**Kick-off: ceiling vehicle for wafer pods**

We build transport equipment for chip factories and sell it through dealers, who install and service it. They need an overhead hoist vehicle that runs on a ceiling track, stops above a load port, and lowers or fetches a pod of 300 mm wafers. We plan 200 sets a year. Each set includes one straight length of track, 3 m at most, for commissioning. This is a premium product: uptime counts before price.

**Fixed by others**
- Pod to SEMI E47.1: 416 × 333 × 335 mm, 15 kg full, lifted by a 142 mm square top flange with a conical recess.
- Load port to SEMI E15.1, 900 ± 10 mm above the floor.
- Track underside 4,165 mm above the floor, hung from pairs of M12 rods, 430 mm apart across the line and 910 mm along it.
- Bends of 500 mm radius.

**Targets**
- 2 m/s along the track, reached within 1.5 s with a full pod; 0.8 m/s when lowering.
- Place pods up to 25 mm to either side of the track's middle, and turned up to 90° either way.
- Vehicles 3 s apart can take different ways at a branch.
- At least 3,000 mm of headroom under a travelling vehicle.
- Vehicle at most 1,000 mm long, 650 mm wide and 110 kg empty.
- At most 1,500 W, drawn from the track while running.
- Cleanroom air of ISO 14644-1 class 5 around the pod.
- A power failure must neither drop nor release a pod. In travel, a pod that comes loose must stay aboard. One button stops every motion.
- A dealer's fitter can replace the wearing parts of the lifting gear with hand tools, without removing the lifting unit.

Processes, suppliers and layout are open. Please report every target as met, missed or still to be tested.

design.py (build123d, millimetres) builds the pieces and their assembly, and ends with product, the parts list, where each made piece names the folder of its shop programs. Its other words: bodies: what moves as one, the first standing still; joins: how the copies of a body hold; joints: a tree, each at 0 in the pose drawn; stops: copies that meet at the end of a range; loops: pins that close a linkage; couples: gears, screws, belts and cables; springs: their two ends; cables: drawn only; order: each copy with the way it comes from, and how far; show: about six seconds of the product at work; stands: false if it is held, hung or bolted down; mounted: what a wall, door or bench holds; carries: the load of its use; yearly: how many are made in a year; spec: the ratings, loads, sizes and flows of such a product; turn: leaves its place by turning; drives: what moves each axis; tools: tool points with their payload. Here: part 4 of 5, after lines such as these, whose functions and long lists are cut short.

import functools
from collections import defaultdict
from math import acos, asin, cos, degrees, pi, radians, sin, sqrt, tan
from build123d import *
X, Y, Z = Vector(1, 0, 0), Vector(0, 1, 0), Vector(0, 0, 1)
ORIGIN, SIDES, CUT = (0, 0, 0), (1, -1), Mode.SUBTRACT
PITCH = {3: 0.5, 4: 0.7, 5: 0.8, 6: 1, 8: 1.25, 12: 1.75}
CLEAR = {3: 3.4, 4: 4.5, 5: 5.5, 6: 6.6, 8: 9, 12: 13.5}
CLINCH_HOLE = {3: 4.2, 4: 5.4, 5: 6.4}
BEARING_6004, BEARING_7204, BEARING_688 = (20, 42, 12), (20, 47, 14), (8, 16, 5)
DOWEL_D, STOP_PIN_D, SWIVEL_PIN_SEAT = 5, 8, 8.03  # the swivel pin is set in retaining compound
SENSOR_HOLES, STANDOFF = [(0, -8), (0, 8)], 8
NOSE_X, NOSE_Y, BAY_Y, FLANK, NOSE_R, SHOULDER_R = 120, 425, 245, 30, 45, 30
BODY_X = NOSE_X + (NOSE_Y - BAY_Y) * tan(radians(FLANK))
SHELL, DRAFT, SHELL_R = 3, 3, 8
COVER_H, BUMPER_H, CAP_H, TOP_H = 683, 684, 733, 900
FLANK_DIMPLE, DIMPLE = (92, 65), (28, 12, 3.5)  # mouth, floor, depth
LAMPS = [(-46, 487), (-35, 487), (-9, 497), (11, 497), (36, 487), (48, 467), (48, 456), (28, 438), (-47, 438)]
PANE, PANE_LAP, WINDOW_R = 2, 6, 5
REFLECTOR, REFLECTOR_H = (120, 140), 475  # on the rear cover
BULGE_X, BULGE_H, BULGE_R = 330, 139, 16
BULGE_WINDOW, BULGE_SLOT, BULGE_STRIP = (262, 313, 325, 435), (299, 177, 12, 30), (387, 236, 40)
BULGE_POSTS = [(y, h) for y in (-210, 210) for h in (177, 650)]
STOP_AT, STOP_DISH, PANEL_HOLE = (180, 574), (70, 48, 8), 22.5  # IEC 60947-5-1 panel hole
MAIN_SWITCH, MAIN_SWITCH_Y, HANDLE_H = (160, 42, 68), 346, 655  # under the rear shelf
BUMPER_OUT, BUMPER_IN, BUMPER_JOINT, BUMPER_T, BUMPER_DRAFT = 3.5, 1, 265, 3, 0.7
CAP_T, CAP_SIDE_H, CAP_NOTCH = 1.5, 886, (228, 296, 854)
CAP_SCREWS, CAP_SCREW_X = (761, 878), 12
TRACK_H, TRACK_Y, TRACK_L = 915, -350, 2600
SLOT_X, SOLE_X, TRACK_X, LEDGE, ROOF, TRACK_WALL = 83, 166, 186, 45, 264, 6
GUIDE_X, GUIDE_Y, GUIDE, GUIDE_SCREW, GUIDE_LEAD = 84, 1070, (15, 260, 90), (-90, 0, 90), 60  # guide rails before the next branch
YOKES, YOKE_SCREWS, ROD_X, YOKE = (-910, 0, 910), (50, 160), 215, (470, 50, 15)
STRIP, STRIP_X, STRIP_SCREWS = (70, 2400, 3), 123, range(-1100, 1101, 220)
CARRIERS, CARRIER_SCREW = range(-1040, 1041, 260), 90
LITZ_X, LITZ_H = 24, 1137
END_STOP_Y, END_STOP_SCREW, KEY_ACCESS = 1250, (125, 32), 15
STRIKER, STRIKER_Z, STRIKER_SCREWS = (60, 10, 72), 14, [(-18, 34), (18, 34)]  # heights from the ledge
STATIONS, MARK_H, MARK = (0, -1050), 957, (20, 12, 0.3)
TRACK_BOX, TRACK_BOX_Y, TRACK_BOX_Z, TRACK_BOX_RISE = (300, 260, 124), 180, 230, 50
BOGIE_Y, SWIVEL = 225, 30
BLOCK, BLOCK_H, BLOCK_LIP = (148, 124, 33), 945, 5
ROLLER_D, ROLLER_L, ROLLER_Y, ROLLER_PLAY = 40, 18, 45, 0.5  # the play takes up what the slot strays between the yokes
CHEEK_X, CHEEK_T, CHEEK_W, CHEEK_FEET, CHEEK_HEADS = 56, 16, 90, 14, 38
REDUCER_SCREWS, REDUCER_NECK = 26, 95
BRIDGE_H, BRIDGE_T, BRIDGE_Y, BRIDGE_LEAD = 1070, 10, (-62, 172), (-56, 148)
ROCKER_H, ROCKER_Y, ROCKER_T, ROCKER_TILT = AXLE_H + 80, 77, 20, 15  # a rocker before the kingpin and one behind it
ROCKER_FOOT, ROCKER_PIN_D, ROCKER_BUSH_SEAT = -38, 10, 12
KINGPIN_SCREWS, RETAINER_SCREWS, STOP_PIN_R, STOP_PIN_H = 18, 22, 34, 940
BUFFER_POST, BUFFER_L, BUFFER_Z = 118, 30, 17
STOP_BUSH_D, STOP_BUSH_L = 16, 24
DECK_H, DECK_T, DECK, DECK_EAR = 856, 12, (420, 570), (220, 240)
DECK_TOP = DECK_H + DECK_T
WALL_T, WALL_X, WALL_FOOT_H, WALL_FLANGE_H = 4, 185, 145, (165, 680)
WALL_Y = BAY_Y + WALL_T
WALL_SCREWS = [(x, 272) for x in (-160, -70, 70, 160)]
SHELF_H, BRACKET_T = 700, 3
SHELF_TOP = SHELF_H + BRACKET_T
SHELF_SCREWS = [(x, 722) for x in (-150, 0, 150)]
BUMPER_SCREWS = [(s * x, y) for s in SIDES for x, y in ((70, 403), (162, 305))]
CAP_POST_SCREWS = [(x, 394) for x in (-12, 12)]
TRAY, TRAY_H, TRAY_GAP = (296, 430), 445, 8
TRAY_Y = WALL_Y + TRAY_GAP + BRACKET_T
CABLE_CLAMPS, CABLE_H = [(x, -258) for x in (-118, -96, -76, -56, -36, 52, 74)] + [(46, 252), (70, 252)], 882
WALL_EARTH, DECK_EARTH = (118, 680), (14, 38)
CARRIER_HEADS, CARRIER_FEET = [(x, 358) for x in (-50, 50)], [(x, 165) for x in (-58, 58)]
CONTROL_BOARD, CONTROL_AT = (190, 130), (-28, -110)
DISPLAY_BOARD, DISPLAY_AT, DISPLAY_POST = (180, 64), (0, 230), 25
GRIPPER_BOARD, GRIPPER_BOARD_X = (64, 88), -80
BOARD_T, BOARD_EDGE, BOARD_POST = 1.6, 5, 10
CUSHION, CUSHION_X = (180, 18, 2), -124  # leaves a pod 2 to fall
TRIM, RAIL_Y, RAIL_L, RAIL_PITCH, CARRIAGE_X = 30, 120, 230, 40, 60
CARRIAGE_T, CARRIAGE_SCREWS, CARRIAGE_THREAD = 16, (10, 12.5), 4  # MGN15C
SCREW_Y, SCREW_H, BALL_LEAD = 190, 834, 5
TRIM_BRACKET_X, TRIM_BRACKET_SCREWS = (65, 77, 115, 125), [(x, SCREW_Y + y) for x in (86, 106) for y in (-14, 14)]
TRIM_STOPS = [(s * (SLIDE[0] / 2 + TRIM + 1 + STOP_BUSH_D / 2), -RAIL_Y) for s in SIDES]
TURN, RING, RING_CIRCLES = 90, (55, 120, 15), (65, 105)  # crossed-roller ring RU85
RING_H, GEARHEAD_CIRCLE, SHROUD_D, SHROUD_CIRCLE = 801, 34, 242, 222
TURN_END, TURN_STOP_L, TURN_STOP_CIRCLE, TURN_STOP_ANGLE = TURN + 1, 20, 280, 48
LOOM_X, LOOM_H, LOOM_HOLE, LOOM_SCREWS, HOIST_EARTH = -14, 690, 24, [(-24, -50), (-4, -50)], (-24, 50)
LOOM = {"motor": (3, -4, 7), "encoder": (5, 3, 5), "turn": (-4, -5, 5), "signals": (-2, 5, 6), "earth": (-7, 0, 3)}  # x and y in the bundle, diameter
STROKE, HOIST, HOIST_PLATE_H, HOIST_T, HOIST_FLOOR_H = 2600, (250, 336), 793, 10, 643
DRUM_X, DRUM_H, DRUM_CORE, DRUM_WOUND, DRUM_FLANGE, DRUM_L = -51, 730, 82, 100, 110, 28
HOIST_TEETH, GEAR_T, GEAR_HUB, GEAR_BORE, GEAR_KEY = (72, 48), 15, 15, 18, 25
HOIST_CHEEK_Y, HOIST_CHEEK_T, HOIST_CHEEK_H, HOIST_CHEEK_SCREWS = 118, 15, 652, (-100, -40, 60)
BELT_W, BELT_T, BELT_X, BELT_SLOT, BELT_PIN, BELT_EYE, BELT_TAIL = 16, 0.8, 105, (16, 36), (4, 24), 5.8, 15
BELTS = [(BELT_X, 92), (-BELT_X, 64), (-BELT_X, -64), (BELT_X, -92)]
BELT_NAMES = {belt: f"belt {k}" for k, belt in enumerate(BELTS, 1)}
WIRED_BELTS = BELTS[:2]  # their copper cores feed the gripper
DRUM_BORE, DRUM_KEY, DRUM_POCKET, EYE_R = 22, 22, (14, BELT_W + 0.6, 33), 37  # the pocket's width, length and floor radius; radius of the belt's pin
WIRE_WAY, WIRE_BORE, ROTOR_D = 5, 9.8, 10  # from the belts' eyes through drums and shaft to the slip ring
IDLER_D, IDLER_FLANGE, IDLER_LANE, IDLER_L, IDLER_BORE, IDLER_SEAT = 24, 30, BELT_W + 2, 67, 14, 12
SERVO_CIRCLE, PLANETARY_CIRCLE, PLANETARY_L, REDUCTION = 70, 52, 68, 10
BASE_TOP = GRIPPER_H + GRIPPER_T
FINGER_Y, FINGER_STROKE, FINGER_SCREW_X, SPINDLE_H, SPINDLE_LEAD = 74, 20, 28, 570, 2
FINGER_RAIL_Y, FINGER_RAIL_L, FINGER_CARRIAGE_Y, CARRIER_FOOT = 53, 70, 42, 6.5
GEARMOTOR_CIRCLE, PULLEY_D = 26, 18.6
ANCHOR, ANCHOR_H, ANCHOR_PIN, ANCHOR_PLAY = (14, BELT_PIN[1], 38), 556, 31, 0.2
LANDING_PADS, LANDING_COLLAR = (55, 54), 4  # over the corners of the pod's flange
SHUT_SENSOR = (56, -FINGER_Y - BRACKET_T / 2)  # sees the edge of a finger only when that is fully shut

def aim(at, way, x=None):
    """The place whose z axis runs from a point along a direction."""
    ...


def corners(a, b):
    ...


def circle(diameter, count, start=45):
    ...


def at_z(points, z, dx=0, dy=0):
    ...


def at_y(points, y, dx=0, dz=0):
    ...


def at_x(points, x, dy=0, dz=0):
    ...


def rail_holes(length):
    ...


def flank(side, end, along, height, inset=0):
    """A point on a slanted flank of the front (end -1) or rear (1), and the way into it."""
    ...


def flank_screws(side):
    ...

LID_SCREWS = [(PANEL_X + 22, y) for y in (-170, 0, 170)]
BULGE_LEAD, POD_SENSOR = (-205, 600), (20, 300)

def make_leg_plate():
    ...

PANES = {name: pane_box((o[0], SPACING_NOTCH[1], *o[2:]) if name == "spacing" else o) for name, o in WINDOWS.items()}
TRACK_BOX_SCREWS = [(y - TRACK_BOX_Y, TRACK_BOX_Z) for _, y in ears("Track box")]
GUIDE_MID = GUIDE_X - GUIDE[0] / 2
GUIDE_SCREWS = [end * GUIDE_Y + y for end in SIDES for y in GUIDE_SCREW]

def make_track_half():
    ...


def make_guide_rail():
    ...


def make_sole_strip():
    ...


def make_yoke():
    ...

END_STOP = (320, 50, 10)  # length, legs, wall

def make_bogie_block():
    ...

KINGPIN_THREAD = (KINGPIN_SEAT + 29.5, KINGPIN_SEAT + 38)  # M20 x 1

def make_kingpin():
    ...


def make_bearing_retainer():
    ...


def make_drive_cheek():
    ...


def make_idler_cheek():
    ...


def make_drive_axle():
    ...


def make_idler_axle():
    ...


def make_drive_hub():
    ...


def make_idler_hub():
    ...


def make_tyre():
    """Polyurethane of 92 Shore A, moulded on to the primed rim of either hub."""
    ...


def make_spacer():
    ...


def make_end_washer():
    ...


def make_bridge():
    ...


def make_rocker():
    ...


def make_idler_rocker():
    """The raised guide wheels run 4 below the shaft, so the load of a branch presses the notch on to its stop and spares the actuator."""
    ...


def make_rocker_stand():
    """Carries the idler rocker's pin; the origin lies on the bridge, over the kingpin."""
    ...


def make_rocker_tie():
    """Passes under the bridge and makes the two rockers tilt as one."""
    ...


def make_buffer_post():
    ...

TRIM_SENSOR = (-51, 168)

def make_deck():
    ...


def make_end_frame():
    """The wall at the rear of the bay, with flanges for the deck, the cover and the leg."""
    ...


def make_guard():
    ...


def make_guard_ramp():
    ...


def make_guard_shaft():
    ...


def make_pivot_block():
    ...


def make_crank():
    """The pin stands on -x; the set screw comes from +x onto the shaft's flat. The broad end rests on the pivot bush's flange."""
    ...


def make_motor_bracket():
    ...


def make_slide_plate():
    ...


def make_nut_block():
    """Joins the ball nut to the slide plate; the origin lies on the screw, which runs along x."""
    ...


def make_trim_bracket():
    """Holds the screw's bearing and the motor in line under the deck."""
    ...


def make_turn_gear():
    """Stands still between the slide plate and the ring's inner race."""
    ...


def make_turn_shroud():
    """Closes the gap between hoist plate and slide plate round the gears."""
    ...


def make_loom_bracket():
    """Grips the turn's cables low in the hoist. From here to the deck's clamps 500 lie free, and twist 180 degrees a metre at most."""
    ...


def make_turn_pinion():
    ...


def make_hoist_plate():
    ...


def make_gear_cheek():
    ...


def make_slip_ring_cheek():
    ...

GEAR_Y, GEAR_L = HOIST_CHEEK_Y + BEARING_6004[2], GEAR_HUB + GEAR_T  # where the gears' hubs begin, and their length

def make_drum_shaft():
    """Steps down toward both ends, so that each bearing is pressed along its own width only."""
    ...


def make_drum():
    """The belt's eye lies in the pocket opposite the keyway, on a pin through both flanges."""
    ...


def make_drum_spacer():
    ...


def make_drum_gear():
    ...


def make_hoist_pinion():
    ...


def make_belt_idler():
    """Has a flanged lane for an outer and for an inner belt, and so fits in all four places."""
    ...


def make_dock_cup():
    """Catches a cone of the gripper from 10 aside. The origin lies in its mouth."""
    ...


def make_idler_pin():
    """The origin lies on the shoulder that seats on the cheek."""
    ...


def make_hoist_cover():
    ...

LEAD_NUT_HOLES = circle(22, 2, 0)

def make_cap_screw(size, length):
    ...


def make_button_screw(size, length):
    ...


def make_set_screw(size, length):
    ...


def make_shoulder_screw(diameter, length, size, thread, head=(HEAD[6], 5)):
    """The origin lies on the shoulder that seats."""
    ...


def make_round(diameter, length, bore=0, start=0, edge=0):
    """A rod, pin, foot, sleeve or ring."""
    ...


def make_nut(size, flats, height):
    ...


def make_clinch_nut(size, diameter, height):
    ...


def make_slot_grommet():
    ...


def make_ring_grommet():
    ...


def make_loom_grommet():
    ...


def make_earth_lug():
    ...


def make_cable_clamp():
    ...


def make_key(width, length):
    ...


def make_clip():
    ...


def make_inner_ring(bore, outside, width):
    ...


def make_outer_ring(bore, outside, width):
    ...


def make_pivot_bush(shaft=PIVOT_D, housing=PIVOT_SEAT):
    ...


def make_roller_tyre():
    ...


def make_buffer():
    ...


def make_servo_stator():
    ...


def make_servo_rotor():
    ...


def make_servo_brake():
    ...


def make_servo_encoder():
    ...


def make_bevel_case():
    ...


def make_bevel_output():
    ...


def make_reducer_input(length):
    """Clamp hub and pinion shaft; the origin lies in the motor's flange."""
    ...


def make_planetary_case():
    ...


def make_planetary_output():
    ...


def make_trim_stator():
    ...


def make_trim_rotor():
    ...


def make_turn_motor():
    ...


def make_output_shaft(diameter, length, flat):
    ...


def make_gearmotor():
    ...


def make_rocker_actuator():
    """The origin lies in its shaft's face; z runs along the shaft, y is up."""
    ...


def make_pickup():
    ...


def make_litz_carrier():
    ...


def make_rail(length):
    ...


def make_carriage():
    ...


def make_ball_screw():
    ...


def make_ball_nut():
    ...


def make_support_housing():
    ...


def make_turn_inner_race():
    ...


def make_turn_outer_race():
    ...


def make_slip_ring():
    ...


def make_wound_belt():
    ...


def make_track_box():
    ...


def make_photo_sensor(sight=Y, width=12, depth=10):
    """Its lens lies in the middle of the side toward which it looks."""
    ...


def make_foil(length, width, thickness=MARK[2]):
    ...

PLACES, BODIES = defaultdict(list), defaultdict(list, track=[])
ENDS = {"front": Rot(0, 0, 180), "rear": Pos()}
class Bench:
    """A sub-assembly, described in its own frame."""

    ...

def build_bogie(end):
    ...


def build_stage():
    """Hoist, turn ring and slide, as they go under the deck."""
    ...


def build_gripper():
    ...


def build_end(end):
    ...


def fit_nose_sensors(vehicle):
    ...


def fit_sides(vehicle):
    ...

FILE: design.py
def fit_skin(vehicle):
    front = Bench("glazed front cover")
    cover = front.put("Front cover", "frame", Pos())
    panes = {name: front.put(f"{name.capitalize()} pane", "frame", aim((x, SHELL + PANE - NOSE_Y, h), -Y), Y, 200, join=(cover, "glue")) for name, ((x, h), _) in PANES.items()}
    front.put("Light pipe", "frame", [aim(p, Y) for p in at_y(LAMPS, 1 - NOSE_Y)], -Y, 30, join=(panes["spacing"], "glue"))
    vehicle.take(front, -Y, 200)
    rear = Bench("fitted rear cover")
    cover = rear.put("Rear cover", "frame", Pos())
    rear.put("Reflector", "frame", aim((0, NOSE_Y, REFLECTOR_H), Y), Y, join=(cover, "glue"))
    rear.put("Switch handle", "frame", aim((0, NOSE_Y, HANDLE_H), Y), Y)
    rear.put("Button nut", "frame", aim((0, NOSE_Y - SHELL, HANDLE_H), -Y), -Y)
    vehicle.take(rear, Y, 200)
    for s, end in corners(1, 1):
        places = [flank(s, end, along, h, DIMPLE[2]) for along, h in flank_screws(s)]
        vehicle.screws("M4x8", "frame", [p for p, _ in places], places[0][1], "Button")
    bulge = Bench("glazed bulge cover")
    cover = bulge.put("Bulge cover", "frame", Pos())
    x, inward = (BULGE_WINDOW[0] + BULGE_WINDOW[1] - PANE_LAP - 1) / 2, Y.rotate(Axis.Z, DRAFT)
    outer = Vector(x, 1 - BAY_Y + (x - BODY_X) * tan(radians(DRAFT)), (BULGE_WINDOW[2] + BULGE_WINDOW[3]) / 2)
    bulge.put("Bulge pane", "frame", aim(outer + inward * SHELL, inward), inward, 40, join=(cover, "glue"))
    bulge.put("Strip pane", "frame", aim((BULGE_X - SHELL, 0, BULGE_STRIP[0]), -X), -X, 120, join=(cover, "glue"))
    floor = Vector(BULGE_X - STOP_DISH[2], *STOP_AT)
    bulge.put("Stop button", "frame", aim(floor, X), X)
    bulge.put("Button nut", "frame", aim(floor - X * SHELL, -X), -X, 120)
    vehicle.take(bulge, X)
    vehicle.screws("M4x8", "frame", at_x(BULGE_POSTS, BULGE_X), -X, "Button")
    vehicle.put("Bulge bumper", "frame", Pos(), X, 140)
    vehicle.put("Side bumper", "frame", Pos(), -X, join=("Side panel-1", "glue"))  # foam tape
    vehicle.put("Cap half", "frame", Pos(), X, 360)
    vehicle.put("Cap half", "frame", Rot(0, 0, 180), -X, 260)
    vehicle.screws("M4x8", "frame", at_z(LID_SCREWS, CAP_H), -Z, "Button")
    for end in SIDES:
        vehicle.screws("M4x8", "frame", [(s * CAP_SCREW_X, end * NOSE_Y, h) for s in SIDES for h in CAP_SCREWS], Y * -end, "Button")


def build_vehicle():
    bench = Bench("vehicle")
    deck = bench.put("Deck", "frame", Pos(0, 0, DECK_H))
    bench.put("Cable clamp", "frame", [Pos(x, y, DECK_TOP) for x, y in CABLE_CLAMPS], join=(deck, "glue"))
    bench.earth((*DECK_EARTH, DECK_TOP), Z)
    for end, s in (("front", -1), ("rear", 1)):
        bench.take(build_bogie(end), Z)
        bench.screws("M6x16", "frame", at_z(corners(KINGPIN_SCREWS, KINGPIN_SCREWS), DECK_H + 6.5, dy=s * BOGIE_Y), Z)
    bench.sensor("frame", aim((*TRIM_SENSOR, DECK_H), -Z, Y))
    bench.take(build_stage(), -Z)
    bench.screws("M4x16", "frame", [(x, s * RAIL_Y, DECK_TOP) for s in SIDES for x in rail_holes(RAIL_L)], -Z)
    bench.screws("M5x20", "frame", at_z(TRIM_BRACKET_SCREWS, DECK_TOP), -Z)
    bench.put("Stop bush", "frame", [aim(p, -Z) for p in at_z(TRIM_STOPS, DECK_H)], -Z, 240)
    bench.screws("M6x35", "frame", at_z(TRIM_STOPS, DECK_H - STOP_BUSH_L), Z, reach=200)
    for end in ENDS:
        side = Bench(end, ENDS[end])
        side.steps = bench.steps
        side.take(build_end(end), -Z, 240)
        side.screws("M6x16", "frame", at_z(WALL_SCREWS, DECK_H - WALL_T), Z)
        side.nutted("Shelf", at_z(BUMPER_SCREWS + CAP_POST_SCREWS, SHELF_H), -Z, Y, 200)
        side.screws("M5x10", "frame", at_y(SHELF_SCREWS, WALL_Y + BRACKET_T), -Y, "Button")
        if end == "front":
            fit_nose_sensors(bench)
        else:
            side.put("Main switch", "frame", Pos(), None, path=[[0, 0, -3], [0, 120, 0]])
            side.screws("M4x8", "frame", at_z(CARRIER_HEADS, SHELF_TOP), -Z)
        side.put("End bumper", "frame", Pos(), Y, 200)
        side.screws("M4x8", "frame", at_z(BUMPER_SCREWS, SHELF_TOP + BUMPER_T), -Z, "Button")
        side.nutted("Cap post", [(s * CAP_SCREW_X, NOSE_Y - CAP_T - BRACKET_T, h) for s in SIDES for h in CAP_SCREWS], -Y, Z, 40)
        side.screws("M4x8", "frame", at_z(CAP_POST_SCREWS, SHELF_TOP + BRACKET_T), -Z, reach=220)
    fit_sides(bench)
    fit_skin(bench)
    bench.take(build_gripper(), -Z, 700)
    return bench


def build_all():
    bench = Bench("track", Pos(0, TRACK_Y, TRACK_H))
    top = ROOF + 2 * TRACK_WALL
    rods = [(s * ROD_X, y) for s in SIDES for y in YOKES]
    # The vehicle only rests on the ledges. Its travel is endless; here it ends at the stops of this length of track
    bench.joint("travel", "slide", "track", (0, -TRACK_Y, LEDGE), Y, "frame", range=list(TRAVEL), lifts_off=True)
    bench.put("Track half", "track", [Pos(), Rot(0, 0, 180)])
    bench.put("Yoke", "track", [Pos(0, y, top) for y in YOKES])
    bench.screws("M8x25", "track", [(s * x, y, top + YOKE[2]) for s in SIDES for x in YOKE_SCREWS for y in YOKES], -Z)
    bench.put("Ceiling rod", "track", [Pos(*p) for p in at_z(rods, top + 180)])
    bench.put("Rod nut", "track", [aim(p, -Z) for p in at_z(rods, top)], -Z, 40)
    bench.put("Rod nut", "track", [Pos(*p) for p in at_z(rods, top + YOKE[2])], Z, 200)
    bench.put("Litz carrier", "track", [Pos(0, y, ROOF) for y in CARRIERS], -Z, 300)
    bench.screws("M5x12", "track", [(s * YOKE_SCREWS[0], y + s * CARRIER_SCREW, ROOF - 4) for s in SIDES for y in CARRIERS], Z)
    for end in SIDES:
        bench.put("Guide rail", "track", [aim((s * GUIDE_MID, end * GUIDE_Y, ROOF), Z, X * s) for s in SIDES], Y * end, 400)
    bench.screws("M6x20", "track", [(s * GUIDE_MID, y, ROOF + TRACK_WALL) for s in SIDES for y in GUIDE_SCREWS], -Z)
    bench.put("Sole strip", "track", [Pos(s * STRIP_X, 0, 0) for s in SIDES], -Z)
    bench.screws("M5x8", "track", [(s * STRIP_X, y, -STRIP[2]) for s in SIDES for y in STRIP_SCREWS], Z, "Button")
    bench.cased([("Track box", None, (0, 0))], "track", aim((-TRACK_X, TRACK_BOX_Y, TRACK_BOX_Z), -X, Z), "M4x10")
    bench.earth((TRACK_X, *TRACK_BOX_SCREWS[0]), X, body="track", lead=Z)
    beam_y = BLOCK[1] / 2 + 5 - BOGIE_Y - TRACK_Y
    bench.put("Station mark", "track", [aim((SLOT_X, beam_y + y, LEDGE - MARK[1] / 2), -X) for y in STATIONS], -X, 60, join=("Track half-1", "glue"))
    bench.put("Code tape", "track", aim((-SLOT_X, 0, LEDGE - MARK[1] / 2), X), X, 60, join=("Track half-2", "glue"))
    bench.take(build_vehicle(), Y, 1500)
    # The stops take the creep of 0.3 m/s (5 J), to which the code tape holds the vehicle near a track's end
    for end, turn in ENDS.items():
        stop = Bench(f"{end} stop", bench.frame * turn * Pos(0, END_STOP_Y, LEDGE))
        stop.put("End stop", "track", Pos())
        stop.put("Striker", "track", Pos(0, -STRIKER[1] / 2, STRIKER_Z), -Y)
        stop.screws("M6x20", "track", at_y(STRIKER_SCREWS, END_STOP[2]), -Y)
        bench.take(stop, Vector(stop.way(Y)))
    bench.screws("M8x16", "track", at_z(corners(END_STOP_SCREW[0], END_STOP_Y + END_STOP_SCREW[1]), LEDGE - TRACK_WALL), Z, reach=LEDGE)
    return bench.steps


REACH = BOGIE_Y + BLOCK[1] / 2 + BUFFER_POST + BUFFER_L + STRIKER[1]
TRAVEL = (TRACK_Y - END_STOP_Y + REACH, TRACK_Y + END_STOP_Y - REACH)
DRUM_EMPTY = sqrt(DRUM_WOUND ** 2 - 4 * STROKE * BELT_T / pi)  # the coil's diameter at full stroke, with 2.3 turns left on it
PAY_OUT = pi * (DRUM_WOUND + DRUM_EMPTY) / 720  # mean mm of belt a degree; between the ends the controller follows the spiral
ORDER = build_all()


def copies(piece, shape):
    return [place * shape for place in PLACES[piece]]


# Cables

PLUG_ROWS = (("tag reader", "trim home", "hoist", "front bogie", "rear bogie", "supply", "remote", "stop", "side sensor", "port link", "look-down"),
             ("front guard", "rear loom", "contactors", "brakes", "drives", "link", "spacing", "display", "bay sensors", "radio", "scanner"))
CONTROL_PLUGS = {name: (16 * k - 80, y) for row, y in zip(PLUG_ROWS, (52, -52)) for k, name in enumerate(row)}
GRIPPER_PLUGS = {"motor": (24, 24), "bus": (24, 8), "seated": (24, -8), "shut": (24, -24), "motor supply": (-22, 26)}
DISPLAY_PLUG = (20, 24)
POWER, SIGNAL, BUS, EARTH = "#d9731a rubber", "grey rubber", "black rubber", "green and yellow plastic"


def cable(diameter, finish, *route, radius=None):
    """A cable through corners; a body's name says what carries the corners after it."""
    body, stops = "frame", []
    for item in route:
        if isinstance(item, str):
            body = item
        else:
            stops.append((body, Vector(item)))
    ways = [(b - a).normalized() for (_, a), (_, b) in zip(stops, stops[1:])]
    through = []
    for (body, p), a, b in zip(stops, ways[:1] + ways, ways + ways[-1:]):
        back = (radius or 3.3 * diameter) * tan(radians(a.get_angle(b)) / 2)
        through += [[body, p - a * back, a], [body, p + b * back, b]] if back > 0.5 else [[body, p, a]]
    return {"d": diameter, "finish": finish, "through": [[body, list(p), list(way)] for body, p, way in through]}


def plug(name):
    """The last corners of a lead to the control board."""
    x, y = CONTROL_PLUGS[name]
    x, h = x + CONTROL_AT[0], y + CONTROL_AT[1] + TRAY_H
    return [(x, -302, h + 32)] * (y > 0) + [(x, -302, h), (x, -TRAY_Y - BOARD_POST - BOARD_T, h)]


def gripper_plug(name, h):
    x, y = GRIPPER_PLUGS[name]
    return [(x + GRIPPER_BOARD_X, y, h), (x + GRIPPER_BOARD_X, y, BASE_TOP + BOARD_POST + BOARD_T)]


def through_wall(side, lane):
    """From the bay through the front end frame's window and down beside the tray."""
    x, y, h = side * (160 + 10 * (lane % 2)), BULGE_LEAD[0] + 5 - 10 * (lane % 2), BULGE_LEAD[1] - 6 + 9 * (lane // 2)
    return [(x, y, h), (x, -274 - 9 * (lane // 2), h), (x, -274 - 9 * (lane // 2), 430 + 4 * lane)]


def from_bulge(name, lane, *start):
    wall = through_wall(1, lane)
    return cable(4, SIGNAL, *start, (start[-1][0], *wall[0][1:]), *wall, *plug(name))


def hoist_belt(x, y):
    h, tail = DRUM_H + (DRUM_WOUND / 2 + 1) * x / BELT_X, ANCHOR_H + ANCHOR_PIN + BELT_TAIL
    return [cable(2, "white plastic", "hoist", (DRUM_X, v, h), (x, v, h), (x, v, HOIST_FLOOR_H), BELT_NAMES[x, y], (x, v, tail), radius=IDLER_D / 2 + 1)
            for v in range(y + 1 - BELT_W // 2, y + BELT_W // 2, 2)]


def belt_tails(x, y, name):
    """A wired belt's leads: from its upper eye through drum and shaft to the slip ring's rotor, and from its lower eye to the gripper board."""
    side, eye_h = x / BELT_X, ANCHOR_H + ANCHOR_PIN
    lane = DRUM_X - side * 1.2
    return [cable(2, SIGNAL, "drums", (DRUM_X - side * (EYE_R - BELT_EYE / 2), y, DRUM_H), (lane, y, DRUM_H), (lane, HOIST_CHEEK_Y + HOIST_CHEEK_T - 10, DRUM_H)),
            cable(2, SIGNAL, "gripper", (x - side * BELT_EYE / 2, y, eye_h), (x - side * 18, y, eye_h), (x - side * 18, y, 606), *gripper_plug(name, 606))]


def through_turn(name, finish, start, *onward):
    """A lead from the hoist up through the loom bracket and, free from there on, through the open ring to the deck."""
    u, v, diameter = LOOM[name]
    return cable(diameter, finish, "hoist", *start, (LOOM_X + u, v, start[-1][2]), (LOOM_X + u, v, LOOM_H + 10), "slide", (u, v, HOIST_PLATE_H), (u, v, CABLE_H + 6), "frame", *onward)


def bow(x):
    """The slack for the trim, as it lies on the deck before the front clamp at x."""
    return [(x + 50 * x / abs(x), -70, CABLE_H), (x, -215, CABLE_H)]


def deck_to_wall_earth(s):
    return [(s * 136, s * 130, 871), (s * 136, s * 296, 871), (s * 136, s * 296, 835), (s * 86, s * 280, 800), (s * 86, s * 280, 680), (s * 86, s * 252, 680), (s * 106, s * 252, 680)]


def bogie_leads(end, s):
    """They run between the pickup and the guide rail."""
    body, h, x, y = f"{end} bogie", ROCKER_H + 8, s * BRIDGE_LEAD[0], s * (BOGIE_Y + BRIDGE_LEAD[1])
    return [cable(4, SIGNAL, body, (-28, s * 362, h), (-54, s * 362, h), (-54, s * 75, h), (-36, s * 50, h), (-36, s * 50, 1000), "frame", (-36, s * 50, CABLE_H - 2 * s), (-36, -276, CABLE_H - 2 * s),
                  (-18, -312 - 8 * s, CABLE_H - 2 * s), (-18, -312 - 8 * s, 446), *plug(body)),
            cable(3, SIGNAL, body, (0, s * 158, MARK_H + 12), (0, s * 158, 984), (-54, s * 158, 984), (-54, s * 158, h - 7), (-54, s * 351, h - 7), (-28, s * 351, h - 7)),
            cable(3, SIGNAL, body, (s * -18, s * 415, 962), (s * -40, s * 415, 962), (x, y, 988), (x, y, h), (s * -28, y, h))]


CABLES = [
    # Track supply and pickups
    *[cable(13, "#5a1c14 rubber", "track", (s * LITZ_X, TRACK_Y - TRACK_L / 2, LITZ_H), (s * LITZ_X, TRACK_Y + TRACK_L / 2, LITZ_H)) for s in SIDES],
    cable(6, SIGNAL, "track", (-248, -100, 1345), (-248, -100, 1371)),
    cable(3, EARTH, "track", (188.5, -393, 1157), (188.5, -393, 1371)),
    cable(8, BUS, "front bogie", (38, -165, 1108), (38, -62, 1108), (38, -62, 1040), "frame", (38, -62, 902), (46, 140, 902), (46, 210, 882), (46, 305, 882), (46, 305, 684), (46, MAIN_SWITCH_Y, 684)),
    cable(8, BUS, "rear bogie", (38, 165, 1108), (38, 62, 1108), (38, 62, 1040), "frame", (13, 62, 882), (70, 130, 882), (70, 305, 882), (70, 305, 684), (70, MAIN_SWITCH_Y, 684)),
    *[cable(8, BUS, (x, MAIN_SWITCH_Y, 660), (x, 312, 660), (x, 312, 625)) for x in (46, 70)],
    # 300 V bus: regulator, capacitors, resistor, converter, both contactors, the four drives
    cable(8, BUS, (14, 284, 625), (14, 284, 660), (-44, 284, 660), (-44, 284, 625)),
    cable(6, BUS, (-100, 275, 455), (-100, 275, 395)),
    cable(6, BUS, (95, 300, 455), (95, 300, 395)),
    cable(8, BUS, (-40, 300, 455), (-40, 300, 368)),
    cable(8, BUS, (-35, 312, 298), (-35, 312, 240), (25, 312, 240), (25, 312, 298)),
    cable(8, BUS, (20, 305, 368), (20, 305, 395), (-12.5, 305, 430), (-12.5, 305, 902), (-72, 245, 902), (-72, -240, 902), (-88, -294, 902), (-88, -294, 615)),
    *[cable(6, BUS, (a, -342, 465), (a, -342, 440), (b, -342, 440), (b, -342, 465)) for a, b in ((-100, -52), (-38, 35), (55, 105))],
    # Earth bonding: regulator, drives and hoist to the end frames, and these to the deck
    *[cable(3, EARTH, (2, 38, 871), (-14, 38, 871), way, *deck_to_wall_earth(s)) for s, way in ((1, (-14, 70, 871)), (-1, (-86, 38, 871)))],
    cable(3, EARTH, (100, 275, 625), (100, 275, 660), (92, 252, 680), (106, 252, 680)),
    cable(3, EARTH, (-100, -272, 615), (-100, -272, 660), (-92, -252, 680), (-106, -252, 680)),
    *[cable(3, EARTH, (a, -270, 615), (a, -270, 632), (b, -270, 632), (b, -270, 615)) for a, b in ((-86, -60), (-30, 28), (62, 92))],
    through_turn("earth", EARTH, [(-24, 38, 790.5), (-24, 24, 790.5), (-24, 24, 668)], (-100, -40, 875), *deck_to_wall_earth(-1)),
    # Servo motors
    cable(7, POWER, "front bogie", (-5, -72, 978.5), (-5, -72, 965), "frame", (-5, -72, 891), (-118, -140, 891), (-118, -220, 882), (-118, -312, 882), (-118, -312, 615)),
    cable(5, SIGNAL, "front bogie", (5, -88, 978.5), (5, -88, 965), "frame", (5, -88, 891), (-96, -160, 891), (-96, -220, 882), (-96, -332, 882), (-96, -332, 615)),
    through_turn("motor", POWER, [(42, -6, 686), (42, -6, 656)], *bow(52), (52, -312, 882), (52, -312, 615)),
    through_turn("encoder", SIGNAL, [(36, 8, 686), (36, 8, 662)], *bow(74), (74, -280, 882), (63, -332, 882), (63, -332, 615)),
    through_turn("turn", POWER, [(104, -28, 698), (104, -46, 698), (104, -46, 660)], *bow(-56), (-56, -322, 882), (-56, -322, 615)),
    cable(5, POWER, (165, 162, SCREW_H), (165, 60, SCREW_H), (165, -100, 816), (165, -275, 816), (110, -325, 816), (110, -325, 615)),
    # 24 V, stop circuit and signals
    through_turn("signals", SIGNAL, [(-34, 155, DRUM_H), (-10, 155, DRUM_H), (-10, 155, 787), (-10, 46, 787), (-10, 46, 660)], *bow(-76), (-76, -322, 882), (-76, -322, 387), plug("hoist")[-1]),
    *[cable(4, SIGNAL, (x, 290, 260), (x, y + 12, 260), (x, y + 12, 385), (-12.5, y - k, 440), (-12.5, y - k, 903), (x + 31, 275, 903), (x + 31, -275, 903), (x + 6, -305, 903), (x + 6, -305, 450),
            *([(x + 6, -325, 400), (x + 6, -325, 310)] if k else []), *plug(name)) for name, x, y, k in (("supply", -10, 338, 0), ("rear loom", -5, 338, 7), ("contactors", 0, 338, 14))],
    cable(5, SIGNAL, (38, 280, 250), (38, 280, 232), (80, 280, 232), (80, 280, 265)),
    *[cable(3, SIGNAL, (x, 278, 270), (x, 278, 298)) for x in (-35, 25)],
    cable(4, SIGNAL, (20, 280, 250), (20, 280, 205), (20, 320, 170), (20, 320, 125), (101, 320, 125)),
    cable(3, SIGNAL, (10, 280, 250), (10, 280, 205), (10, 305, 170), (10, 305, 24), (170, 305, 24)),
    cable(4, SIGNAL, (-101, -320, 125), (-82, -320, 125), (-82, -320, 250), *plug("front guard")),
    *[cable(4, SIGNAL, (x, -322, 465), (x, -322, 320), *plug(name)) for name, x in (("brakes", -118), ("drives", -90))],
    *[cable(4, SIGNAL, (a, -284, 615), (a, -284, 640), (b, -284, 640), (b, -284, 615)) for a, b in ((-98, -52), (-38, 35), (55, 105))],
    *bogie_leads("front", -1),
    *bogie_leads("rear", 1),
    cable(3, SIGNAL, (15, -395, 630), (15, -395, 595), (15, -355, 595), (15, -355, 430), *plug("remote")),
    cable(4, SIGNAL, (35, -395, 406), (35, -395, 370), (35, -350, 370), *plug("spacing")),
    cable(4, SIGNAL, (-36, -395, 332), (2, -395, 332), (2, -350, 332), *plug("link")),
    cable(3, SIGNAL, (20, -403, 254), (20, -390, 254), (20, -390, 290), (20, -350, 290), *plug("display")),
    cable(4, SIGNAL, (38, -345, 140), (85, -345, 140), (85, -345, 255), *plug("scanner")),
    cable(3, SIGNAL, (112, -290, 330), (112, -325, 330), *plug("radio")),
    from_bulge("stop", 3, (274, *STOP_AT), (246, *STOP_AT)),
    from_bulge("side sensor", 1, (260, -210, 435)),
    from_bulge("port link", 0, (250, -160, 228), (250, -160, 540)),
    from_bulge("look-down", 2, (270, -28, 228), (270, -28, 520)),
    cable(3, SIGNAL, (211, 199, 174), (211, 199, 300), (211, 26, 300)),
    cable(3, SIGNAL, (211, 20, 312), (211, 20, 612), (211, -150, 612), *through_wall(1, 4), (160, -330, 340), (60, -335, 283), *plug("bay sensors")),
    cable(3, SIGNAL, (-211, -199, 174), (-211, -199, 603), *through_wall(-1, 2), (-160, -330, 340), (-20, -335, 283), *plug("bay sensors")),
    cable(3, SIGNAL, (-232, -80, 240), (-232, -80, 267), (-211, -80, 267), (-211, -80, 594), *through_wall(-1, 0), *plug("tag reader")),
    cable(3, SIGNAL, (-57, 168, 851), (-165, 168, 851), (-165, -100, 816), (-165, -275, 816), (-124, -300, 816), (-124, -300, 680), (-140, -300, 640), (-140, -300, 450), *plug("trim home")),
    cable(3, SIGNAL, "slide", (-98, 0, 825), (-110, 0, 825), (-110, 0, 848), (-16, 8, 848), (-16, 8, CABLE_H + 6), "frame", *bow(-76), (-76, -308, 882), (-76, -308, 450), *plug("hoist")),
    cable(3, SIGNAL, "hoist", (-69, 16, 787), (-17, 16, 787), (-17, 144, 787), (-17, 144, DRUM_H), (-34, 144, DRUM_H)),
    cable(3, SIGNAL, "hoist", (8, 113, 690), (-6, 113, 690), (-6, 113, 714), (14, 113, 714), (14, 150, 714), (-20, 150, 724), (-35, 150, 724)),
    *[lead for belt, name in zip(WIRED_BELTS, ("bus", "motor supply")) for lead in belt_tails(*belt, name)],
    cable(3, SIGNAL, "gripper", (60, 29, SPINDLE_H), (60, 14, SPINDLE_H), (60, 14, 595), *gripper_plug("motor", 595)),
    cable(2, SIGNAL, "gripper", *at_x([(LANDING_PADS[1] - 4, 546), (22, 546), (22, 589)], LANDING_PADS[0]), *gripper_plug("seated", 589)),
    *[cable(2, SIGNAL, "gripper", (x, y, 550), (x, y, 589), *gripper_plug("seated", 589)) for x, y in corners(*LANDING_PADS)[1:]],
    cable(3, SIGNAL, "gripper", (*SHUT_SENSOR, 550), (*SHUT_SENSOR, 598), *gripper_plug("shut", 598)),
    *[cord for belt in BELTS for cord in hoist_belt(*belt)],
]


# Parts list


def threads(size, points, way, depth, male=False, pitch=None):
    return [{"male": male, "d": size, "pitch": pitch or PITCH[size], "from": list(p), "to": list(Vector(p) + way * depth)} for p in points]


def made(material, finish, *names):
    return {name: {"folder": name.lower().replace(" ", "_"), "material": material, "finish": finish} for name in names}


def unit(title, **parts):
    """A bought unit: for each of its pieces the grams, the finish and any threads."""
    return {name.replace("_", " "): {"bought": title, "grams": grams, "finish": finish, **({"threads": sum(cut, [])} if cut else {})} for name, (grams, finish, *cut) in parts.items()}


WHITE, BLUE, SLATE, BLACK, SMOKED, RED = "#eceeee plastic", "#17549c paint", "#2c3037 plastic", "black plastic", "#0d100f plastic", "#f0200c plastic"
STANDARD = {"Cap": "ISO4762", "Button": "ISO7380", "Set": "ISO4026", "Hex": "ISO4017"}
GEARMOTOR_THREADS = threads(3, at_z(circle(GEARMOTOR_CIRCLE, 2, 0), 0), -Z, 8)
CARRIAGE_THREADS = threads(3, at_z(corners(*CARRIAGE_SCREWS), CARRIAGE_T), -Z, CARRIAGE_THREAD)
PIECES = {
    **made("ABS", WHITE, "Front cover", "Rear cover", "Bulge cover"),
    **made("PA12", WHITE, "Blister", "Turn shroud"),
    **made("ABS", SLATE, "End bumper", "Side bumper", "Bulge bumper"),
    **made("acrylic", SMOKED, "Remote pane", "Spacing pane", "Link pane", "Bulge pane", "Strip pane"),
    **made("acrylic", "clear", "Display pane"),
    **made("aluminium 5052-H32", BLUE, "Cap half"),
    **made("aluminium 5052-H32", "#e6e8e8 paint", "Side panel", "Hoist cover", "Gripper cover"),
    **made("aluminium 5052-H32", "#9aa09e paint", "Leg plate"),
    **made("aluminium 5052-H32", "aluminium", "End frame", "Bulge plate", "Shelf", "Cap post", "Control tray", "Power tray", "Sole strip", "Loom bracket"),
    **made("aluminium 5052-H32", "black anodised", "Sensor carrier", "Scanner bracket"),
    **made("aluminium 6063-T6", "aluminium", "Track half", "Guide rail", "Yoke", "End stop", "Striker"),
    **made("aluminium 6061-T6", "black anodised", "Deck", "Bogie block", "Buffer post", "Drive cheek", "Idler cheek", "Bridge", "Rocker", "Idler rocker", "Rocker stand"),
    **made("aluminium 6061-T6", "aluminium", "Drive hub", "Idler hub", "Bulge post", "Pivot block", "Crank", "Slide plate", "Nut block",
           "Trim bracket", "Hoist plate", "Gear cheek", "Slip ring cheek", "Drum", "Drum spacer", "Gripper base", "Belt anchor", "Dock post", "Finger carrier", "Spindle stand"),
    **made("aluminium 7075-T6", "aluminium", "Turn gear"),
    **made("alloy steel 42CrMo4", "nickel", "Kingpin", "Drive axle", "Idler axle", "Drum shaft"),
    **made("alloy steel 42CrMo4", "blackened steel", "Drum gear", "Hoist pinion", "Turn pinion"),
    **made("stainless steel 303", "stainless steel", "Spacer", "Idler pin"),
    **made("stainless steel 304", "stainless steel", "Guard", "Guard shaft", "Guard link", "Motor bracket", "Finger", "End washer", "Bearing retainer", "Rocker tie"),
    **made("stainless steel 304", "stainless steel", "Cone spring"),
    **made("acetal (POM)", "white plastic", "Belt idler", "Centre cone", "Dock cup", "Guard ramp"),
    **made("brass C360", "brass", "Cone bush"),
    **made("TPU", "#b9752a rubber", "Tyre"),
    **made("FR4", "#0f3a2a plastic", "Control board", "Display board", "Gripper board"),
    **{name: {"bought": f"{STANDARD[name.split()[0]]} {name.split()[2]}", "finish": "stainless steel" if "Button" in name else "blackened steel"} for name in PLACES if " screw M" in name},
    **{f"{ring} ring {size}": {"bought": f"BEARING {size}"} for ring in ("Inner", "Outer") for size in ("6004", "688")},
    "Dowel 5x16": {"bought": "ISO2338 5x16"}, "Belt pin": {"bought": "ISO2338 4x24"}, "Levelling nut": {"bought": "ISO4032 M6"}, "Keeper nut": {"bought": "ISO7040 M6"},
    "Stud": {"bought": "ROD M8x28"}, "Ceiling rod": {"bought": "ROD M12x200"},
    **{f"Clinch nut M{size}": {"bought": f"CLINCH M{size}"} for size in CLINCH_HOLE}, "Standoff": {"bought": f"STANDOFF M3x{STANDOFF}"},
    "Rod nut": {"bought": "ISO4032 M12"}, "Clip": {"bought": "DIN6799 6"}, "Tapping screw": {"bought": "TAPPING 2.9x9.5"}, "Guard pad": {"bought": "FOOT 16x3"},
    **{f"Key {w}x{n}": {"bought": f"parallel key DIN 6885 A {w} x {w} x {n}", "material": "steel C45", "finish": "steel"} for w, n in ((5, 28), (6, DRUM_KEY), (6, GEAR_KEY), (6, 50))},
    **unit("sealed angular contact ball bearing 7204 B for pairing, 20 x 47 x 14", Inner_ring_7204=(40, "steel"), Outer_ring_7204=(70, "steel")),
    **unit("shaft locknut M20 x 1 with locking insert", Locknut=(25, "steel", threads(20, [ORIGIN], Z, 8, pitch=1))),
    **unit("hardened dowel pin ISO 8734 8 x 20", Stop_pin=(8, "steel")),
    **unit("hardened dowel pin ISO 8734 8 x 32", Swivel_pin=(12, "steel")),
    **unit("stop bush 6.6 x 16 x 24, steel core in a polyurethane jacket", Stop_bush=(12, "#b9752a plastic")),
    **unit("stop bush 6.6 x 16 x 20, steel core in a polyurethane jacket", Turn_stop=(10, "#b9752a plastic")),
    **unit("shoulder screw 6 x 3.5, M5", Link_pin=(5, "blackened steel", threads(5, [ORIGIN], -Z, 7.5, True))),
    **unit("shoulder screw ISO 7379 10 x 25, M8", Rocker_pin=(30, "blackened steel", threads(8, [ORIGIN], -Z, 13, True))),
    **unit("hexagon board spacer M3 x 10, male-female", Board_post_10=(2, "brass", threads(3, [ORIGIN], -Z, 5, True), threads(3, [(0, 0, BOARD_POST)], -Z, 7))),
    **unit("hexagon board spacer M3 x 25, male-female", Board_post_25=(5, "brass", threads(3, [ORIGIN], -Z, 5, True), threads(3, [(0, 0, DISPLAY_POST)], -Z, 7))),
    **unit("rubber grommet for a 16 hole in 2 mm sheet", Grommet_16=(1, "black rubber")),
    **unit("rubber grommet for a 36 hole in 2 mm sheet", Grommet_36=(3, "black rubber")),
    **unit("oblong rubber grommet for a 24 x 40 hole in 4 mm sheet", Slot_grommet=(2, "black rubber")),
    **unit("open rubber grommet for a 48 bore, clear width 38", Ring_grommet=(6, "black rubber")),
    **unit("slit rubber strain-relief grommet for a 24 hole in 2 mm sheet, pierced for five cables", Loom_grommet=(5, "black rubber")),
    **unit("rubber blanking grommet for a 36 hole in 2 mm sheet", Blanking_plug=(9, "black rubber")),
    **unit("conical polyurethane rubber buffer 20 x 11 with M6 stud", Dock_cone=(8, "#b9752a rubber", threads(6, [ORIGIN], -Z, 10, True))),
    **unit("self-adhesive polyurethane rubber strip 180 x 18 x 2", Guard_cushion=(8, "grey rubber")),
    **unit("self-adhesive nylon cable clamp for 8 mm", Cable_clamp=(3, "white plastic")),
    **unit("earth ring lug M4 with toothed lock washer", Earth_lug=(1, "zinc steel")),
    **unit("aluminium spacer sleeve 5.3 x 10 x 8", Tray_spacer=(1.2, "aluminium")),
    **unit("flanged polymer plain bush 20 x 23 x 10", Pivot_bush=(1.9, "dark grey plastic")),
    **unit("flanged polymer plain bush 10 x 12 x 10", Rocker_bush=(0.7, "dark grey plastic")),
    **unit("polyurethane guide roller 40 x 15 on sealed ball bearings, bore 8", Roller_core=(20, "steel"), Roller_tyre=(35, "#b9752a plastic")),
    **unit("rubber buffer 36 x 30 with M8 stud and contact switch 24 V", Buffer=(55, "black rubber", threads(8, [ORIGIN], -Z, 14, True))),
    **unit("servo motor for a 300 V bus, 400 W, 1.27 N m, 3000 rpm (5000 at most), with 24 V spring-applied brake and absolute encoder",
           Servo_stator=(850, "black paint"), Servo_rotor=(350, "steel"), Servo_brake=(450, "dark grey paint"), Servo_encoder=(100, "#a02020 plastic")),
    **unit("right-angle hollow-shaft servo gearbox 10:1, size 64, bore 20, input clamp hub 14", Bevel_output=(500, "steel"), Bevel_input=(300, "steel"),
           Bevel_case=(1700, "grey paint", threads(5, at_y(circle(SERVO_CIRCLE, 4), -REDUCER_NECK), Y, 12), threads(5, at_x(corners(REDUCER_SCREWS, REDUCER_SCREWS), CHEEK_X), -X, 12))),
    **unit("planetary gearbox 10:1, size 60, keyed shaft 14, input clamp hub 14", Planetary_input=(100, "steel"),
           Planetary_output=(350, "steel", threads(6, [(0, 0, GEAR_Y - HOIST_CHEEK_Y + GEAR_L - 0.5)], -Z, 15)),
           Planetary_case=(550, "grey paint", threads(5, at_z(circle(SERVO_CIRCLE, 4), -PLANETARY_L), Z, 12), threads(5, at_z(circle(PLANETARY_CIRCLE, 4), 0), -Z, 12))),
    **unit("servo motor for a 300 V bus, 50 W, 0.16 N m, with encoder", Trim_stator=(320, "black paint"), Trim_rotor=(80, "steel")),
    **unit("servo gear motor for a 300 V bus, 50 W, with encoder and planetary gearhead 10:1", Turn_motor=(720, "black paint", threads(4, at_z(circle(GEARHEAD_CIRCLE, 4), 0), -Z, 8)), Turn_motor_shaft=(40, "steel")),
    **unit("DC gear motor 24 V 20 W, 5:1, 1200 rpm, 0.13 N m, with encoder", Grip_motor=(250, "steel", GEARMOTOR_THREADS), Grip_motor_shaft=(21, "steel")),
    **unit("DC gear motor 24 V 6 W, 190:1, 30 rpm, 1 N m, with encoder", Guard_motor=(250, "steel", GEARMOTOR_THREADS), Guard_motor_shaft=(21, "steel")),
    **unit("rotary actuator 24 V 0.8 A with self-locking worm gear and two position switches, 1.2 N m, 17 rpm, holds 10 N m",
           Rocker_actuator=(650, "black paint"), Rocker_actuator_shaft=(34, "steel")),
    **unit("miniature linear guide MGN15, rail 230 tapped from below, two carriages", Trim_carriage=(60, "steel", CARRIAGE_THREADS),
           Trim_rail=(245, "steel", threads(4, [(x, 0, 0) for x in rail_holes(RAIL_L)], Z, 8))),
    **unit("miniature linear guide MGN15, rail 70 tapped from below, one carriage", Finger_carriage=(60, "steel", CARRIAGE_THREADS),
           Finger_rail=(75, "steel", threads(4, [(x, 0, 0) for x in rail_holes(FINGER_RAIL_L)], Z, 8))),
    **unit("ball screw 12 x 5 with flanged nut, end machined", Ball_screw=(110, "steel"), Ball_nut=(100, "steel")),
    **unit("flanged fixed bearing unit, bore 8", Support_housing=(110, "blackened steel"), Support_sleeve=(20, "steel")),
    **unit("bellows coupling 8 / 8 with clamp hubs", Coupling=(18, "aluminium")),
    **unit("sealed crossed roller bearing 55 x 120 x 15 with mounting holes", Turn_outer_race=(600, "steel"), Turn_inner_race=(400, "steel", threads(5, at_z(circle(RING_CIRCLES[0], 4), 0), Z, RING[2]))),
    **unit("right- and left-hand lead screw Tr10 x 2 with two flanged bronze nuts", Spindle=(125, "stainless steel"), Lead_nut=(22, "brass", threads(3, at_z(LEAD_NUT_HOLES, 0), -Z, 5))),
    **unit("toothed pulley GT2, 30 teeth, bore 8, clamp hub", Pulley=(9, "aluminium")),
    **unit("toothed belt GT2 180 x 6", Toothed_belt=(2, "black rubber")),
    **unit("hoist band of a matched set, polyurethane tape on steel cord, 16 x 0.8, with four 0.3 mm2 conductors and swaged eyes", Wound_belt=(90, "white plastic")),
    **unit("hoist band's lower end, with its swaged eye", Belt_end=(4, "steel")),
    **unit("shaft-end slip ring, 8 ways, 24 V 3 A", Slip_ring=(70, BLACK), Slip_ring_rotor=(15, "brass")),
    **unit("stop-bolt limit switch M8, sprung plunger of 3 N, closes 0.5 before its stop, 24 V 2 A",
           Landing_switch=(9, "stainless steel", threads(8, [ORIGIN], Z, 20, True)), Landing_pad=(2, "white plastic")),
    **unit("main switch 500 V 20 A, four poles, that shorts both pickups and parts them from the regulator",
           Main_switch=(350, "light grey plastic", threads(4, at_z(CARRIER_HEADS, SHELF_H), -Z, 8))),
    **unit("padlockable door-coupling handle, which frees the cover only when off", Switch_handle=(30, BLACK, threads(22, [ORIGIN], -Z, 12, True, 1.5))),

    **unit("inductive E-core pickup 750 W, 10 kHz, potted", Pickup=(2600, BLACK)),
    **unit("litz cable carrier for two 13 mm cables, 230 long", Litz_carrier=(260, "#1c1c1a plastic")),
    **unit("track-side merge control box 24 V 5 W", Track_box=(1500, "#e6e8e8 paint")),
    **unit("servo amplifier 400 W, 300 V DC bus, 2.8 A, 8.5 A peak, with safe torque off", Servo_drive=(900, "dark grey plastic")),
    **unit("servo amplifier 50 W, 300 V DC bus, 0.7 A, 2.1 A peak, with safe torque off", Small_servo_drive=(700, "dark grey plastic")),
    **unit("industrial radio modem 24 V 3 W with internal antenna", Radio=(180, "grey plastic")),
    **unit("pickup tuner, rectifier and regulator, 300 V DC 1500 W, with brake chopper and fuse", Pickup_regulator=(2800, "aluminium")),
    **unit("capacitor module 400 V 10 mF, with 20 A fuse, discharge resistor and charge indicator", Capacitor_module=(1700, "#203a70 plastic")),
    **unit("DC converter 300 V to 24 V 240 W, isolated, fused and current-limited", Converter=(800, "aluminium")),
    **unit("two-pole DC contactor 400 V 20 A, coil 24 V, with mirror contact", Contactor=(320, "light grey plastic")),
    **unit("braking resistor 100 ohm 100 W with thermal cut-out", Braking_resistor=(240, "aluminium")),
    **unit("terminal block 24 V 16 A, 16 ways, with plugs", Terminal_block=(70, "green plastic")),
    **unit("infrared remote receiver 24 V 0.5 W", Remote_receiver=(50, BLACK)),
    **unit("optical vehicle-spacing sensor 24 V 4 W with status lamps", Spacing_sensor=(500, BLACK)),
    **unit("optical data link 24 V 2 W", Optical_link=(160, BLACK)),
    **unit("laser obstacle scanner 24 V 6 W", Obstacle_scanner=(500, BLACK), Obstacle_scanner_lamp=(0.1, RED)),
    **unit("optical curve sensor 24 V 2 W", Side_sensor=(250, BLACK)),
    **unit("infrared load-port link SEMI E84, 24 V 2 W", Port_link=(130, BLACK), Port_link_lamp=(0.1, RED)),
    **unit("photoelectric sensor 24 V 0.4 W, side view, 1 mm spot, reach set up to 120", Photo_sensor=(8, BLACK)),
    **unit("photoelectric sensor 24 V 0.4 W, front view, 1 mm spot, reach set up to 120", Face_sensor=(8, BLACK)),
    **unit("self-adhesive reflective foil 20 x 12", Station_mark=(0.1, "white plastic")),
    **unit("self-adhesive position code tape, 12 wide", Code_tape=(12, "light grey plastic")),
    **unit("code tape position sensor 24 V 3 W, RS-485", Code_reader=(60, BLACK)),
    **unit("retroreflective laser sway sensor 24 V 1 W", Sway_sensor=(30, BLACK)),
    **unit("self-adhesive retroreflective foil 30 x 30", Sway_target=(0.3, "light grey plastic")),
    **unit("laser distance sensor 24 V 1 W", Aisle_sensor=(30, BLACK)),
    **unit("pod tag reader 134 kHz, 24 V 2 W, reach 100", Tag_reader=(120, BLACK)),
    **unit("emergency stop button 40 mm, two opening contacts 24 V 3 A", Stop_button=(55, "#b01822 plastic", threads(22, [ORIGIN], -Z, 12, True, 1.5))),
    **unit("panel nut M22 x 1.5", Button_nut=(4, BLACK, threads(22, [ORIGIN], Z, 6, pitch=1.5))),
    **unit("light pipe 5 x 9, green", Light_pipe=(0.2, "#8fe03a plastic")),
    **unit("self-adhesive retroreflector 120 x 140", Reflector=(40, "light grey plastic")),
    "Look-down scanner": {"bought": "laser look-down scanner 24 V 5 W", "grams": 450, "finish": BLACK},
    "Pod": {"bought": "front-opening pod for 25 wafers of 300 mm, SEMI E47.1", "material": "PC", "grams": 7300, "finish": "#c8481c plastic", "prop": True},
}
PIECES["Kingpin"]["threads"] = threads(20, [(0, 0, KINGPIN_THREAD[0])], Z, KINGPIN_THREAD[1] - KINGPIN_THREAD[0], True, 1)

if __name__ == "__main__":
    assembly = Compound(children=[
        *copies("Track half", make_track_half()),  # Track half
        *copies("Yoke", make_yoke()),  # Yoke
        *copies("Cap screw M8x25", make_cap_screw(8, 25)),  # Cap screw M8x25
        *copies("Ceiling rod", make_round(12, 200, start=-200, edge=0.6)),  # Ceiling rod
        *copies("Rod nut", make_nut(12, 18, 10.8)),  # Rod nut
        *copies("Litz carrier", make_litz_carrier()),  # Litz carrier
        *copies("Cap screw M5x12", make_cap_screw(5, 12)),  # Cap screw M5x12
        *copies("Guide rail", make_guide_rail()),  # Guide rail
        *copies("Cap screw M5x16", make_cap_screw(5, 16)),  # Cap screw M5x16
        *copies("Sole strip", make_sole_strip()),  # Sole strip
        *copies("Button screw M5x8", make_button_screw(5, 8)),  # Button screw M5x8
        *copies("Track box", make_track_box()),  # Track box
        *copies("Cap screw M4x10", make_cap_screw(4, 10)),  # Cap screw M4x10
        *copies("Earth lug", make_earth_lug()),  # Earth lug
        *copies("Cap screw M4x8", make_cap_screw(4, 8)),  # Cap screw M4x8
        *copies("Station mark", make_foil(*MARK)),  # Station mark
        *copies("Code tape", make_foil(TRACK_L, MARK[1])),  # Code tape
        *copies("Code reader", make_photo_sensor(Y, 40, 30)),  # Code reader
        *copies("Deck", make_deck()),  # Deck
        *copies("Cable clamp", make_cable_clamp()),  # Cable clamp
        *copies("Bogie block", make_bogie_block()),  # Bogie block
        *copies("Stop pin", make_round(STOP_PIN_D, 20, edge=0.8)),  # Stop pin
        *copies("Dowel 5x16", make_round(5, 16, edge=0.5)),  # Dowel 5x16
        *copies("Outer ring 7204", make_outer_ring(*BEARING_7204)),  # Outer ring 7204
        *copies("Inner ring 7204", make_inner_ring(*BEARING_7204)),  # Inner ring 7204
        *copies("Bearing retainer", make_bearing_retainer()),  # Bearing retainer
        *copies("Kingpin", make_kingpin()),  # Kingpin
        *copies("Swivel pin", make_round(STOP_PIN_D, 32, edge=0.8)),  # Swivel pin
        *copies("Locknut", make_nut(20, 28, 8)),  # Locknut
        *copies("Drive axle", make_drive_axle()),  # Drive axle
        *copies("Key 6x50", make_key(6, 50)),  # Key 6x50
        *copies("Bevel case", make_bevel_case()),  # Bevel case
        *copies("Bevel output", make_bevel_output()),  # Bevel output
        *copies("Bevel input", make_reducer_input(REDUCER_NECK - 16)),  # Bevel input
        *copies("Servo stator", make_servo_stator()),  # Servo stator
        *copies("Servo rotor", make_servo_rotor()),  # Servo rotor
        *copies("Servo brake", make_servo_brake()),  # Servo brake
        *copies("Servo encoder", make_servo_encoder()),  # Servo encoder
        *copies("Drive cheek", make_drive_cheek()),  # Drive cheek
        *copies("Outer ring 6004", make_outer_ring(*BEARING_6004)),  # Outer ring 6004
        *copies("Inner ring 6004", make_inner_ring(*BEARING_6004)),  # Inner ring 6004
        *copies("Cap screw M5x20", make_cap_screw(5, 20)),  # Cap screw M5x20
        *copies("Key 5x28", make_key(5, 28)),  # Key 5x28
        *copies("Drive hub", make_drive_hub()),  # Drive hub
        *copies("Tyre", make_tyre()),  # Tyre
        *copies("End washer", make_end_washer()),  # End washer
        *copies("Button screw M6x16", make_button_screw(6, 16)),  # Button screw M6x16
        *copies("Cap screw M6x40", make_cap_screw(6, 40)),  # Cap screw M6x40
        *copies("Roller core", make_round(16, ROLLER_L, 8.1)),  # Roller core
        *copies("Roller tyre", make_roller_tyre()),  # Roller tyre
        *copies("Cap screw M8x30", make_cap_screw(8, 30)),  # Cap screw M8x30
        *copies("Photo sensor", make_photo_sensor()),  # Photo sensor
        *copies("Cap screw M3x16", make_cap_screw(3, 16)),  # Cap screw M3x16
        *copies("Stud", make_round(8, 28, start=-28, edge=0.6)),  # Stud
        *copies("Buffer post", make_buffer_post()),  # Buffer post
        *copies("Buffer", make_buffer()),  # Buffer
        *copies("Bridge", make_bridge()),  # Bridge
        *copies("Cap screw M6x12", make_cap_screw(6, 12)),  # Cap screw M6x12
        *copies("Pickup", make_pickup()),  # Pickup
        *copies("Rocker actuator", make_rocker_actuator()),  # Rocker actuator
        *copies("Rocker actuator shaft", make_output_shaft(10, 25, 20)),  # Rocker actuator shaft
        *copies("Rocker", make_rocker()),  # Rocker
        *copies("Set screw M5x10", make_set_screw(5, 10)),  # Set screw M5x10
        *copies("Rocker stand", make_rocker_stand()),  # Rocker stand
        *copies("Idler rocker", make_idler_rocker()),  # Idler rocker
        *copies("Rocker bush", make_pivot_bush(ROCKER_PIN_D, ROCKER_BUSH_SEAT)),  # Rocker bush
        *copies("Rocker pin", make_shoulder_screw(ROCKER_PIN_D, 25, 8, 13, (16, 7))),  # Rocker pin
        *copies("Rocker tie", make_rocker_tie()),  # Rocker tie
        *copies("Button screw M4x10", make_button_screw(4, 10)),  # Button screw M4x10
        *copies("Button screw M5x16", make_button_screw(5, 16)),  # Button screw M5x16
        *copies("Cap screw M6x16", make_cap_screw(6, 16)),  # Cap screw M6x16
        *copies("Idler axle", make_idler_axle()),  # Idler axle
        *copies("Idler cheek", make_idler_cheek()),  # Idler cheek
        *copies("Spacer", make_spacer()),  # Spacer
        *copies("Idler hub", make_idler_hub()),  # Idler hub
        *copies("Hoist plate", make_hoist_plate()),  # Hoist plate
        *copies("Turn motor", make_turn_motor()),  # Turn motor
        *copies("Turn motor shaft", make_output_shaft(10, 35, 25)),  # Turn motor shaft
        *copies("Cap screw M4x16", make_cap_screw(4, 16)),  # Cap screw M4x16
        *copies("Turn pinion", make_turn_pinion()),  # Turn pinion
        *copies("Set screw M4x8", make_set_screw(4, 8)),  # Set screw M4x8
        *copies("Drum shaft", make_drum_shaft()),  # Drum shaft
        *copies("Slip ring cheek", make_slip_ring_cheek()),  # Slip ring cheek
        *copies("Belt idler", make_belt_idler()),  # Belt idler
        *copies("Idler pin", make_idler_pin()),  # Idler pin
        *copies("Gear cheek", make_gear_cheek()),  # Gear cheek
        *copies("Planetary case", make_planetary_case()),  # Planetary case
        *copies("Planetary output", make_planetary_output()),  # Planetary output
        *copies("Planetary input", make_reducer_input(PLANETARY_L - 30)),  # Planetary input
        *copies("Cap screw M5x25", make_cap_screw(5, 25)),  # Cap screw M5x25
        *copies("Drum", make_drum()),  # Drum
        *copies("Wound belt", make_wound_belt()),  # Wound belt
        *copies("Belt pin", make_round(*BELT_PIN, edge=0.4)),  # Belt pin
        *copies("Drum spacer", make_drum_spacer()),  # Drum spacer
        *copies("Key 6x22", make_key(6, DRUM_KEY)),  # Key 6x22
        *copies("Dock cup", make_dock_cup()),  # Dock cup
        *copies("Key 6x25", make_key(6, GEAR_KEY)),  # Key 6x25
        *copies("Drum gear", make_drum_gear()),  # Drum gear
        *copies("Hoist pinion", make_hoist_pinion()),  # Hoist pinion
        *copies("Slip ring", make_slip_ring()),  # Slip ring
        *copies("Slip ring rotor", make_round(ROTOR_D, 34, start=-10)),  # Slip ring rotor
        *copies("Turn outer race", make_turn_outer_race()),  # Turn outer race
        *copies("Turn inner race", make_turn_inner_race()),  # Turn inner race
        *copies("Turn gear", make_turn_gear()),  # Turn gear
        *copies("Turn shroud", make_turn_shroud()),  # Turn shroud
        *copies("Turn stop", make_round(STOP_BUSH_D, TURN_STOP_L, CLEAR[6], edge=1)),  # Turn stop
        *copies("Button screw M6x30", make_button_screw(6, 30)),  # Button screw M6x30
        *copies("Slide plate", make_slide_plate()),  # Slide plate
        *copies("Trim rail", make_rail(RAIL_L)),  # Trim rail
        *copies("Trim carriage", make_carriage()),  # Trim carriage
        *copies("Cap screw M3x10", make_cap_screw(3, 10)),  # Cap screw M3x10
        *copies("Face sensor", make_photo_sensor(Z)),  # Face sensor
        *copies("Nut block", make_nut_block()),  # Nut block
        *copies("Ball screw", make_ball_screw()),  # Ball screw
        *copies("Ball nut", make_ball_nut()),  # Ball nut
        *copies("Trim bracket", make_trim_bracket()),  # Trim bracket
        *copies("Support housing", make_support_housing()),  # Support housing
        *copies("Support sleeve", make_round(14, 22, 8)),  # Support sleeve
        *copies("Coupling", make_round(20, 26, 8, edge=0.5)),  # Coupling
        *copies("Trim stator", make_trim_stator()),  # Trim stator
        *copies("Trim rotor", make_trim_rotor()),  # Trim rotor
        *copies("Cap screw M4x12", make_cap_screw(4, 12)),  # Cap screw M4x12
        *copies("Cap screw M5x30", make_cap_screw(5, 30)),  # Cap screw M5x30
        *copies("Ring grommet", make_ring_grommet()),  # Ring grommet
        *copies("Loom bracket", make_loom_bracket()),  # Loom bracket
        *copies("Loom grommet", make_loom_grommet()),  # Loom grommet
        *copies("Hoist cover", make_hoist_cover()),  # Hoist cover
        *copies("Button screw M4x8", make_button_screw(4, 8)),  # Button screw M4x8
        *copies("Stop bush", make_round(STOP_BUSH_D, STOP_BUSH_L, CLEAR[6], edge=1)),  # Stop bush
        *copies("Cap screw M6x35", make_cap_screw(6, 35)),  # Cap screw M6x35
        *copies("End frame", make_end_frame()),  # End frame
        *copies("Clinch nut M5", make_clinch_nut(5, 8.7, 2)),  # Clinch nut M5
        *copies("Slot grommet", make_slot_grommet()),  # Slot grommet
        *copies("Leg plate", make_leg_plate()),  # Leg plate
        *copies("Clinch nut M3", make_clinch_nut(3, 6.3, 1.5)),  # Clinch nut M3
        *copies("Guard", make_guard()),  # Guard
        *copies("Guard shaft", make_guard_shaft()),  # Guard shaft
        *copies("Guard pad", make_round(16, 3, start=-3)),  # Guard pad
        *copies("Guard ramp", make_guard_ramp()),  # Guard ramp
        *copies("Guard cushion", make_foil(*CUSHION)),  # Guard cushion
        *copies("Pivot block", make_pivot_block()),  # Pivot block
        *copies("Pivot bush", make_pivot_bush()),  # Pivot bush
        *copies("Crank", make_crank()),  # Crank
        *copies("Set screw M4x6", make_set_screw(4, 6)),  # Set screw M4x6
        *copies("Clip", make_clip()),  # Clip
        *copies("Motor bracket", make_motor_bracket()),  # Motor bracket
        *copies("Guard motor", make_gearmotor()),  # Guard motor
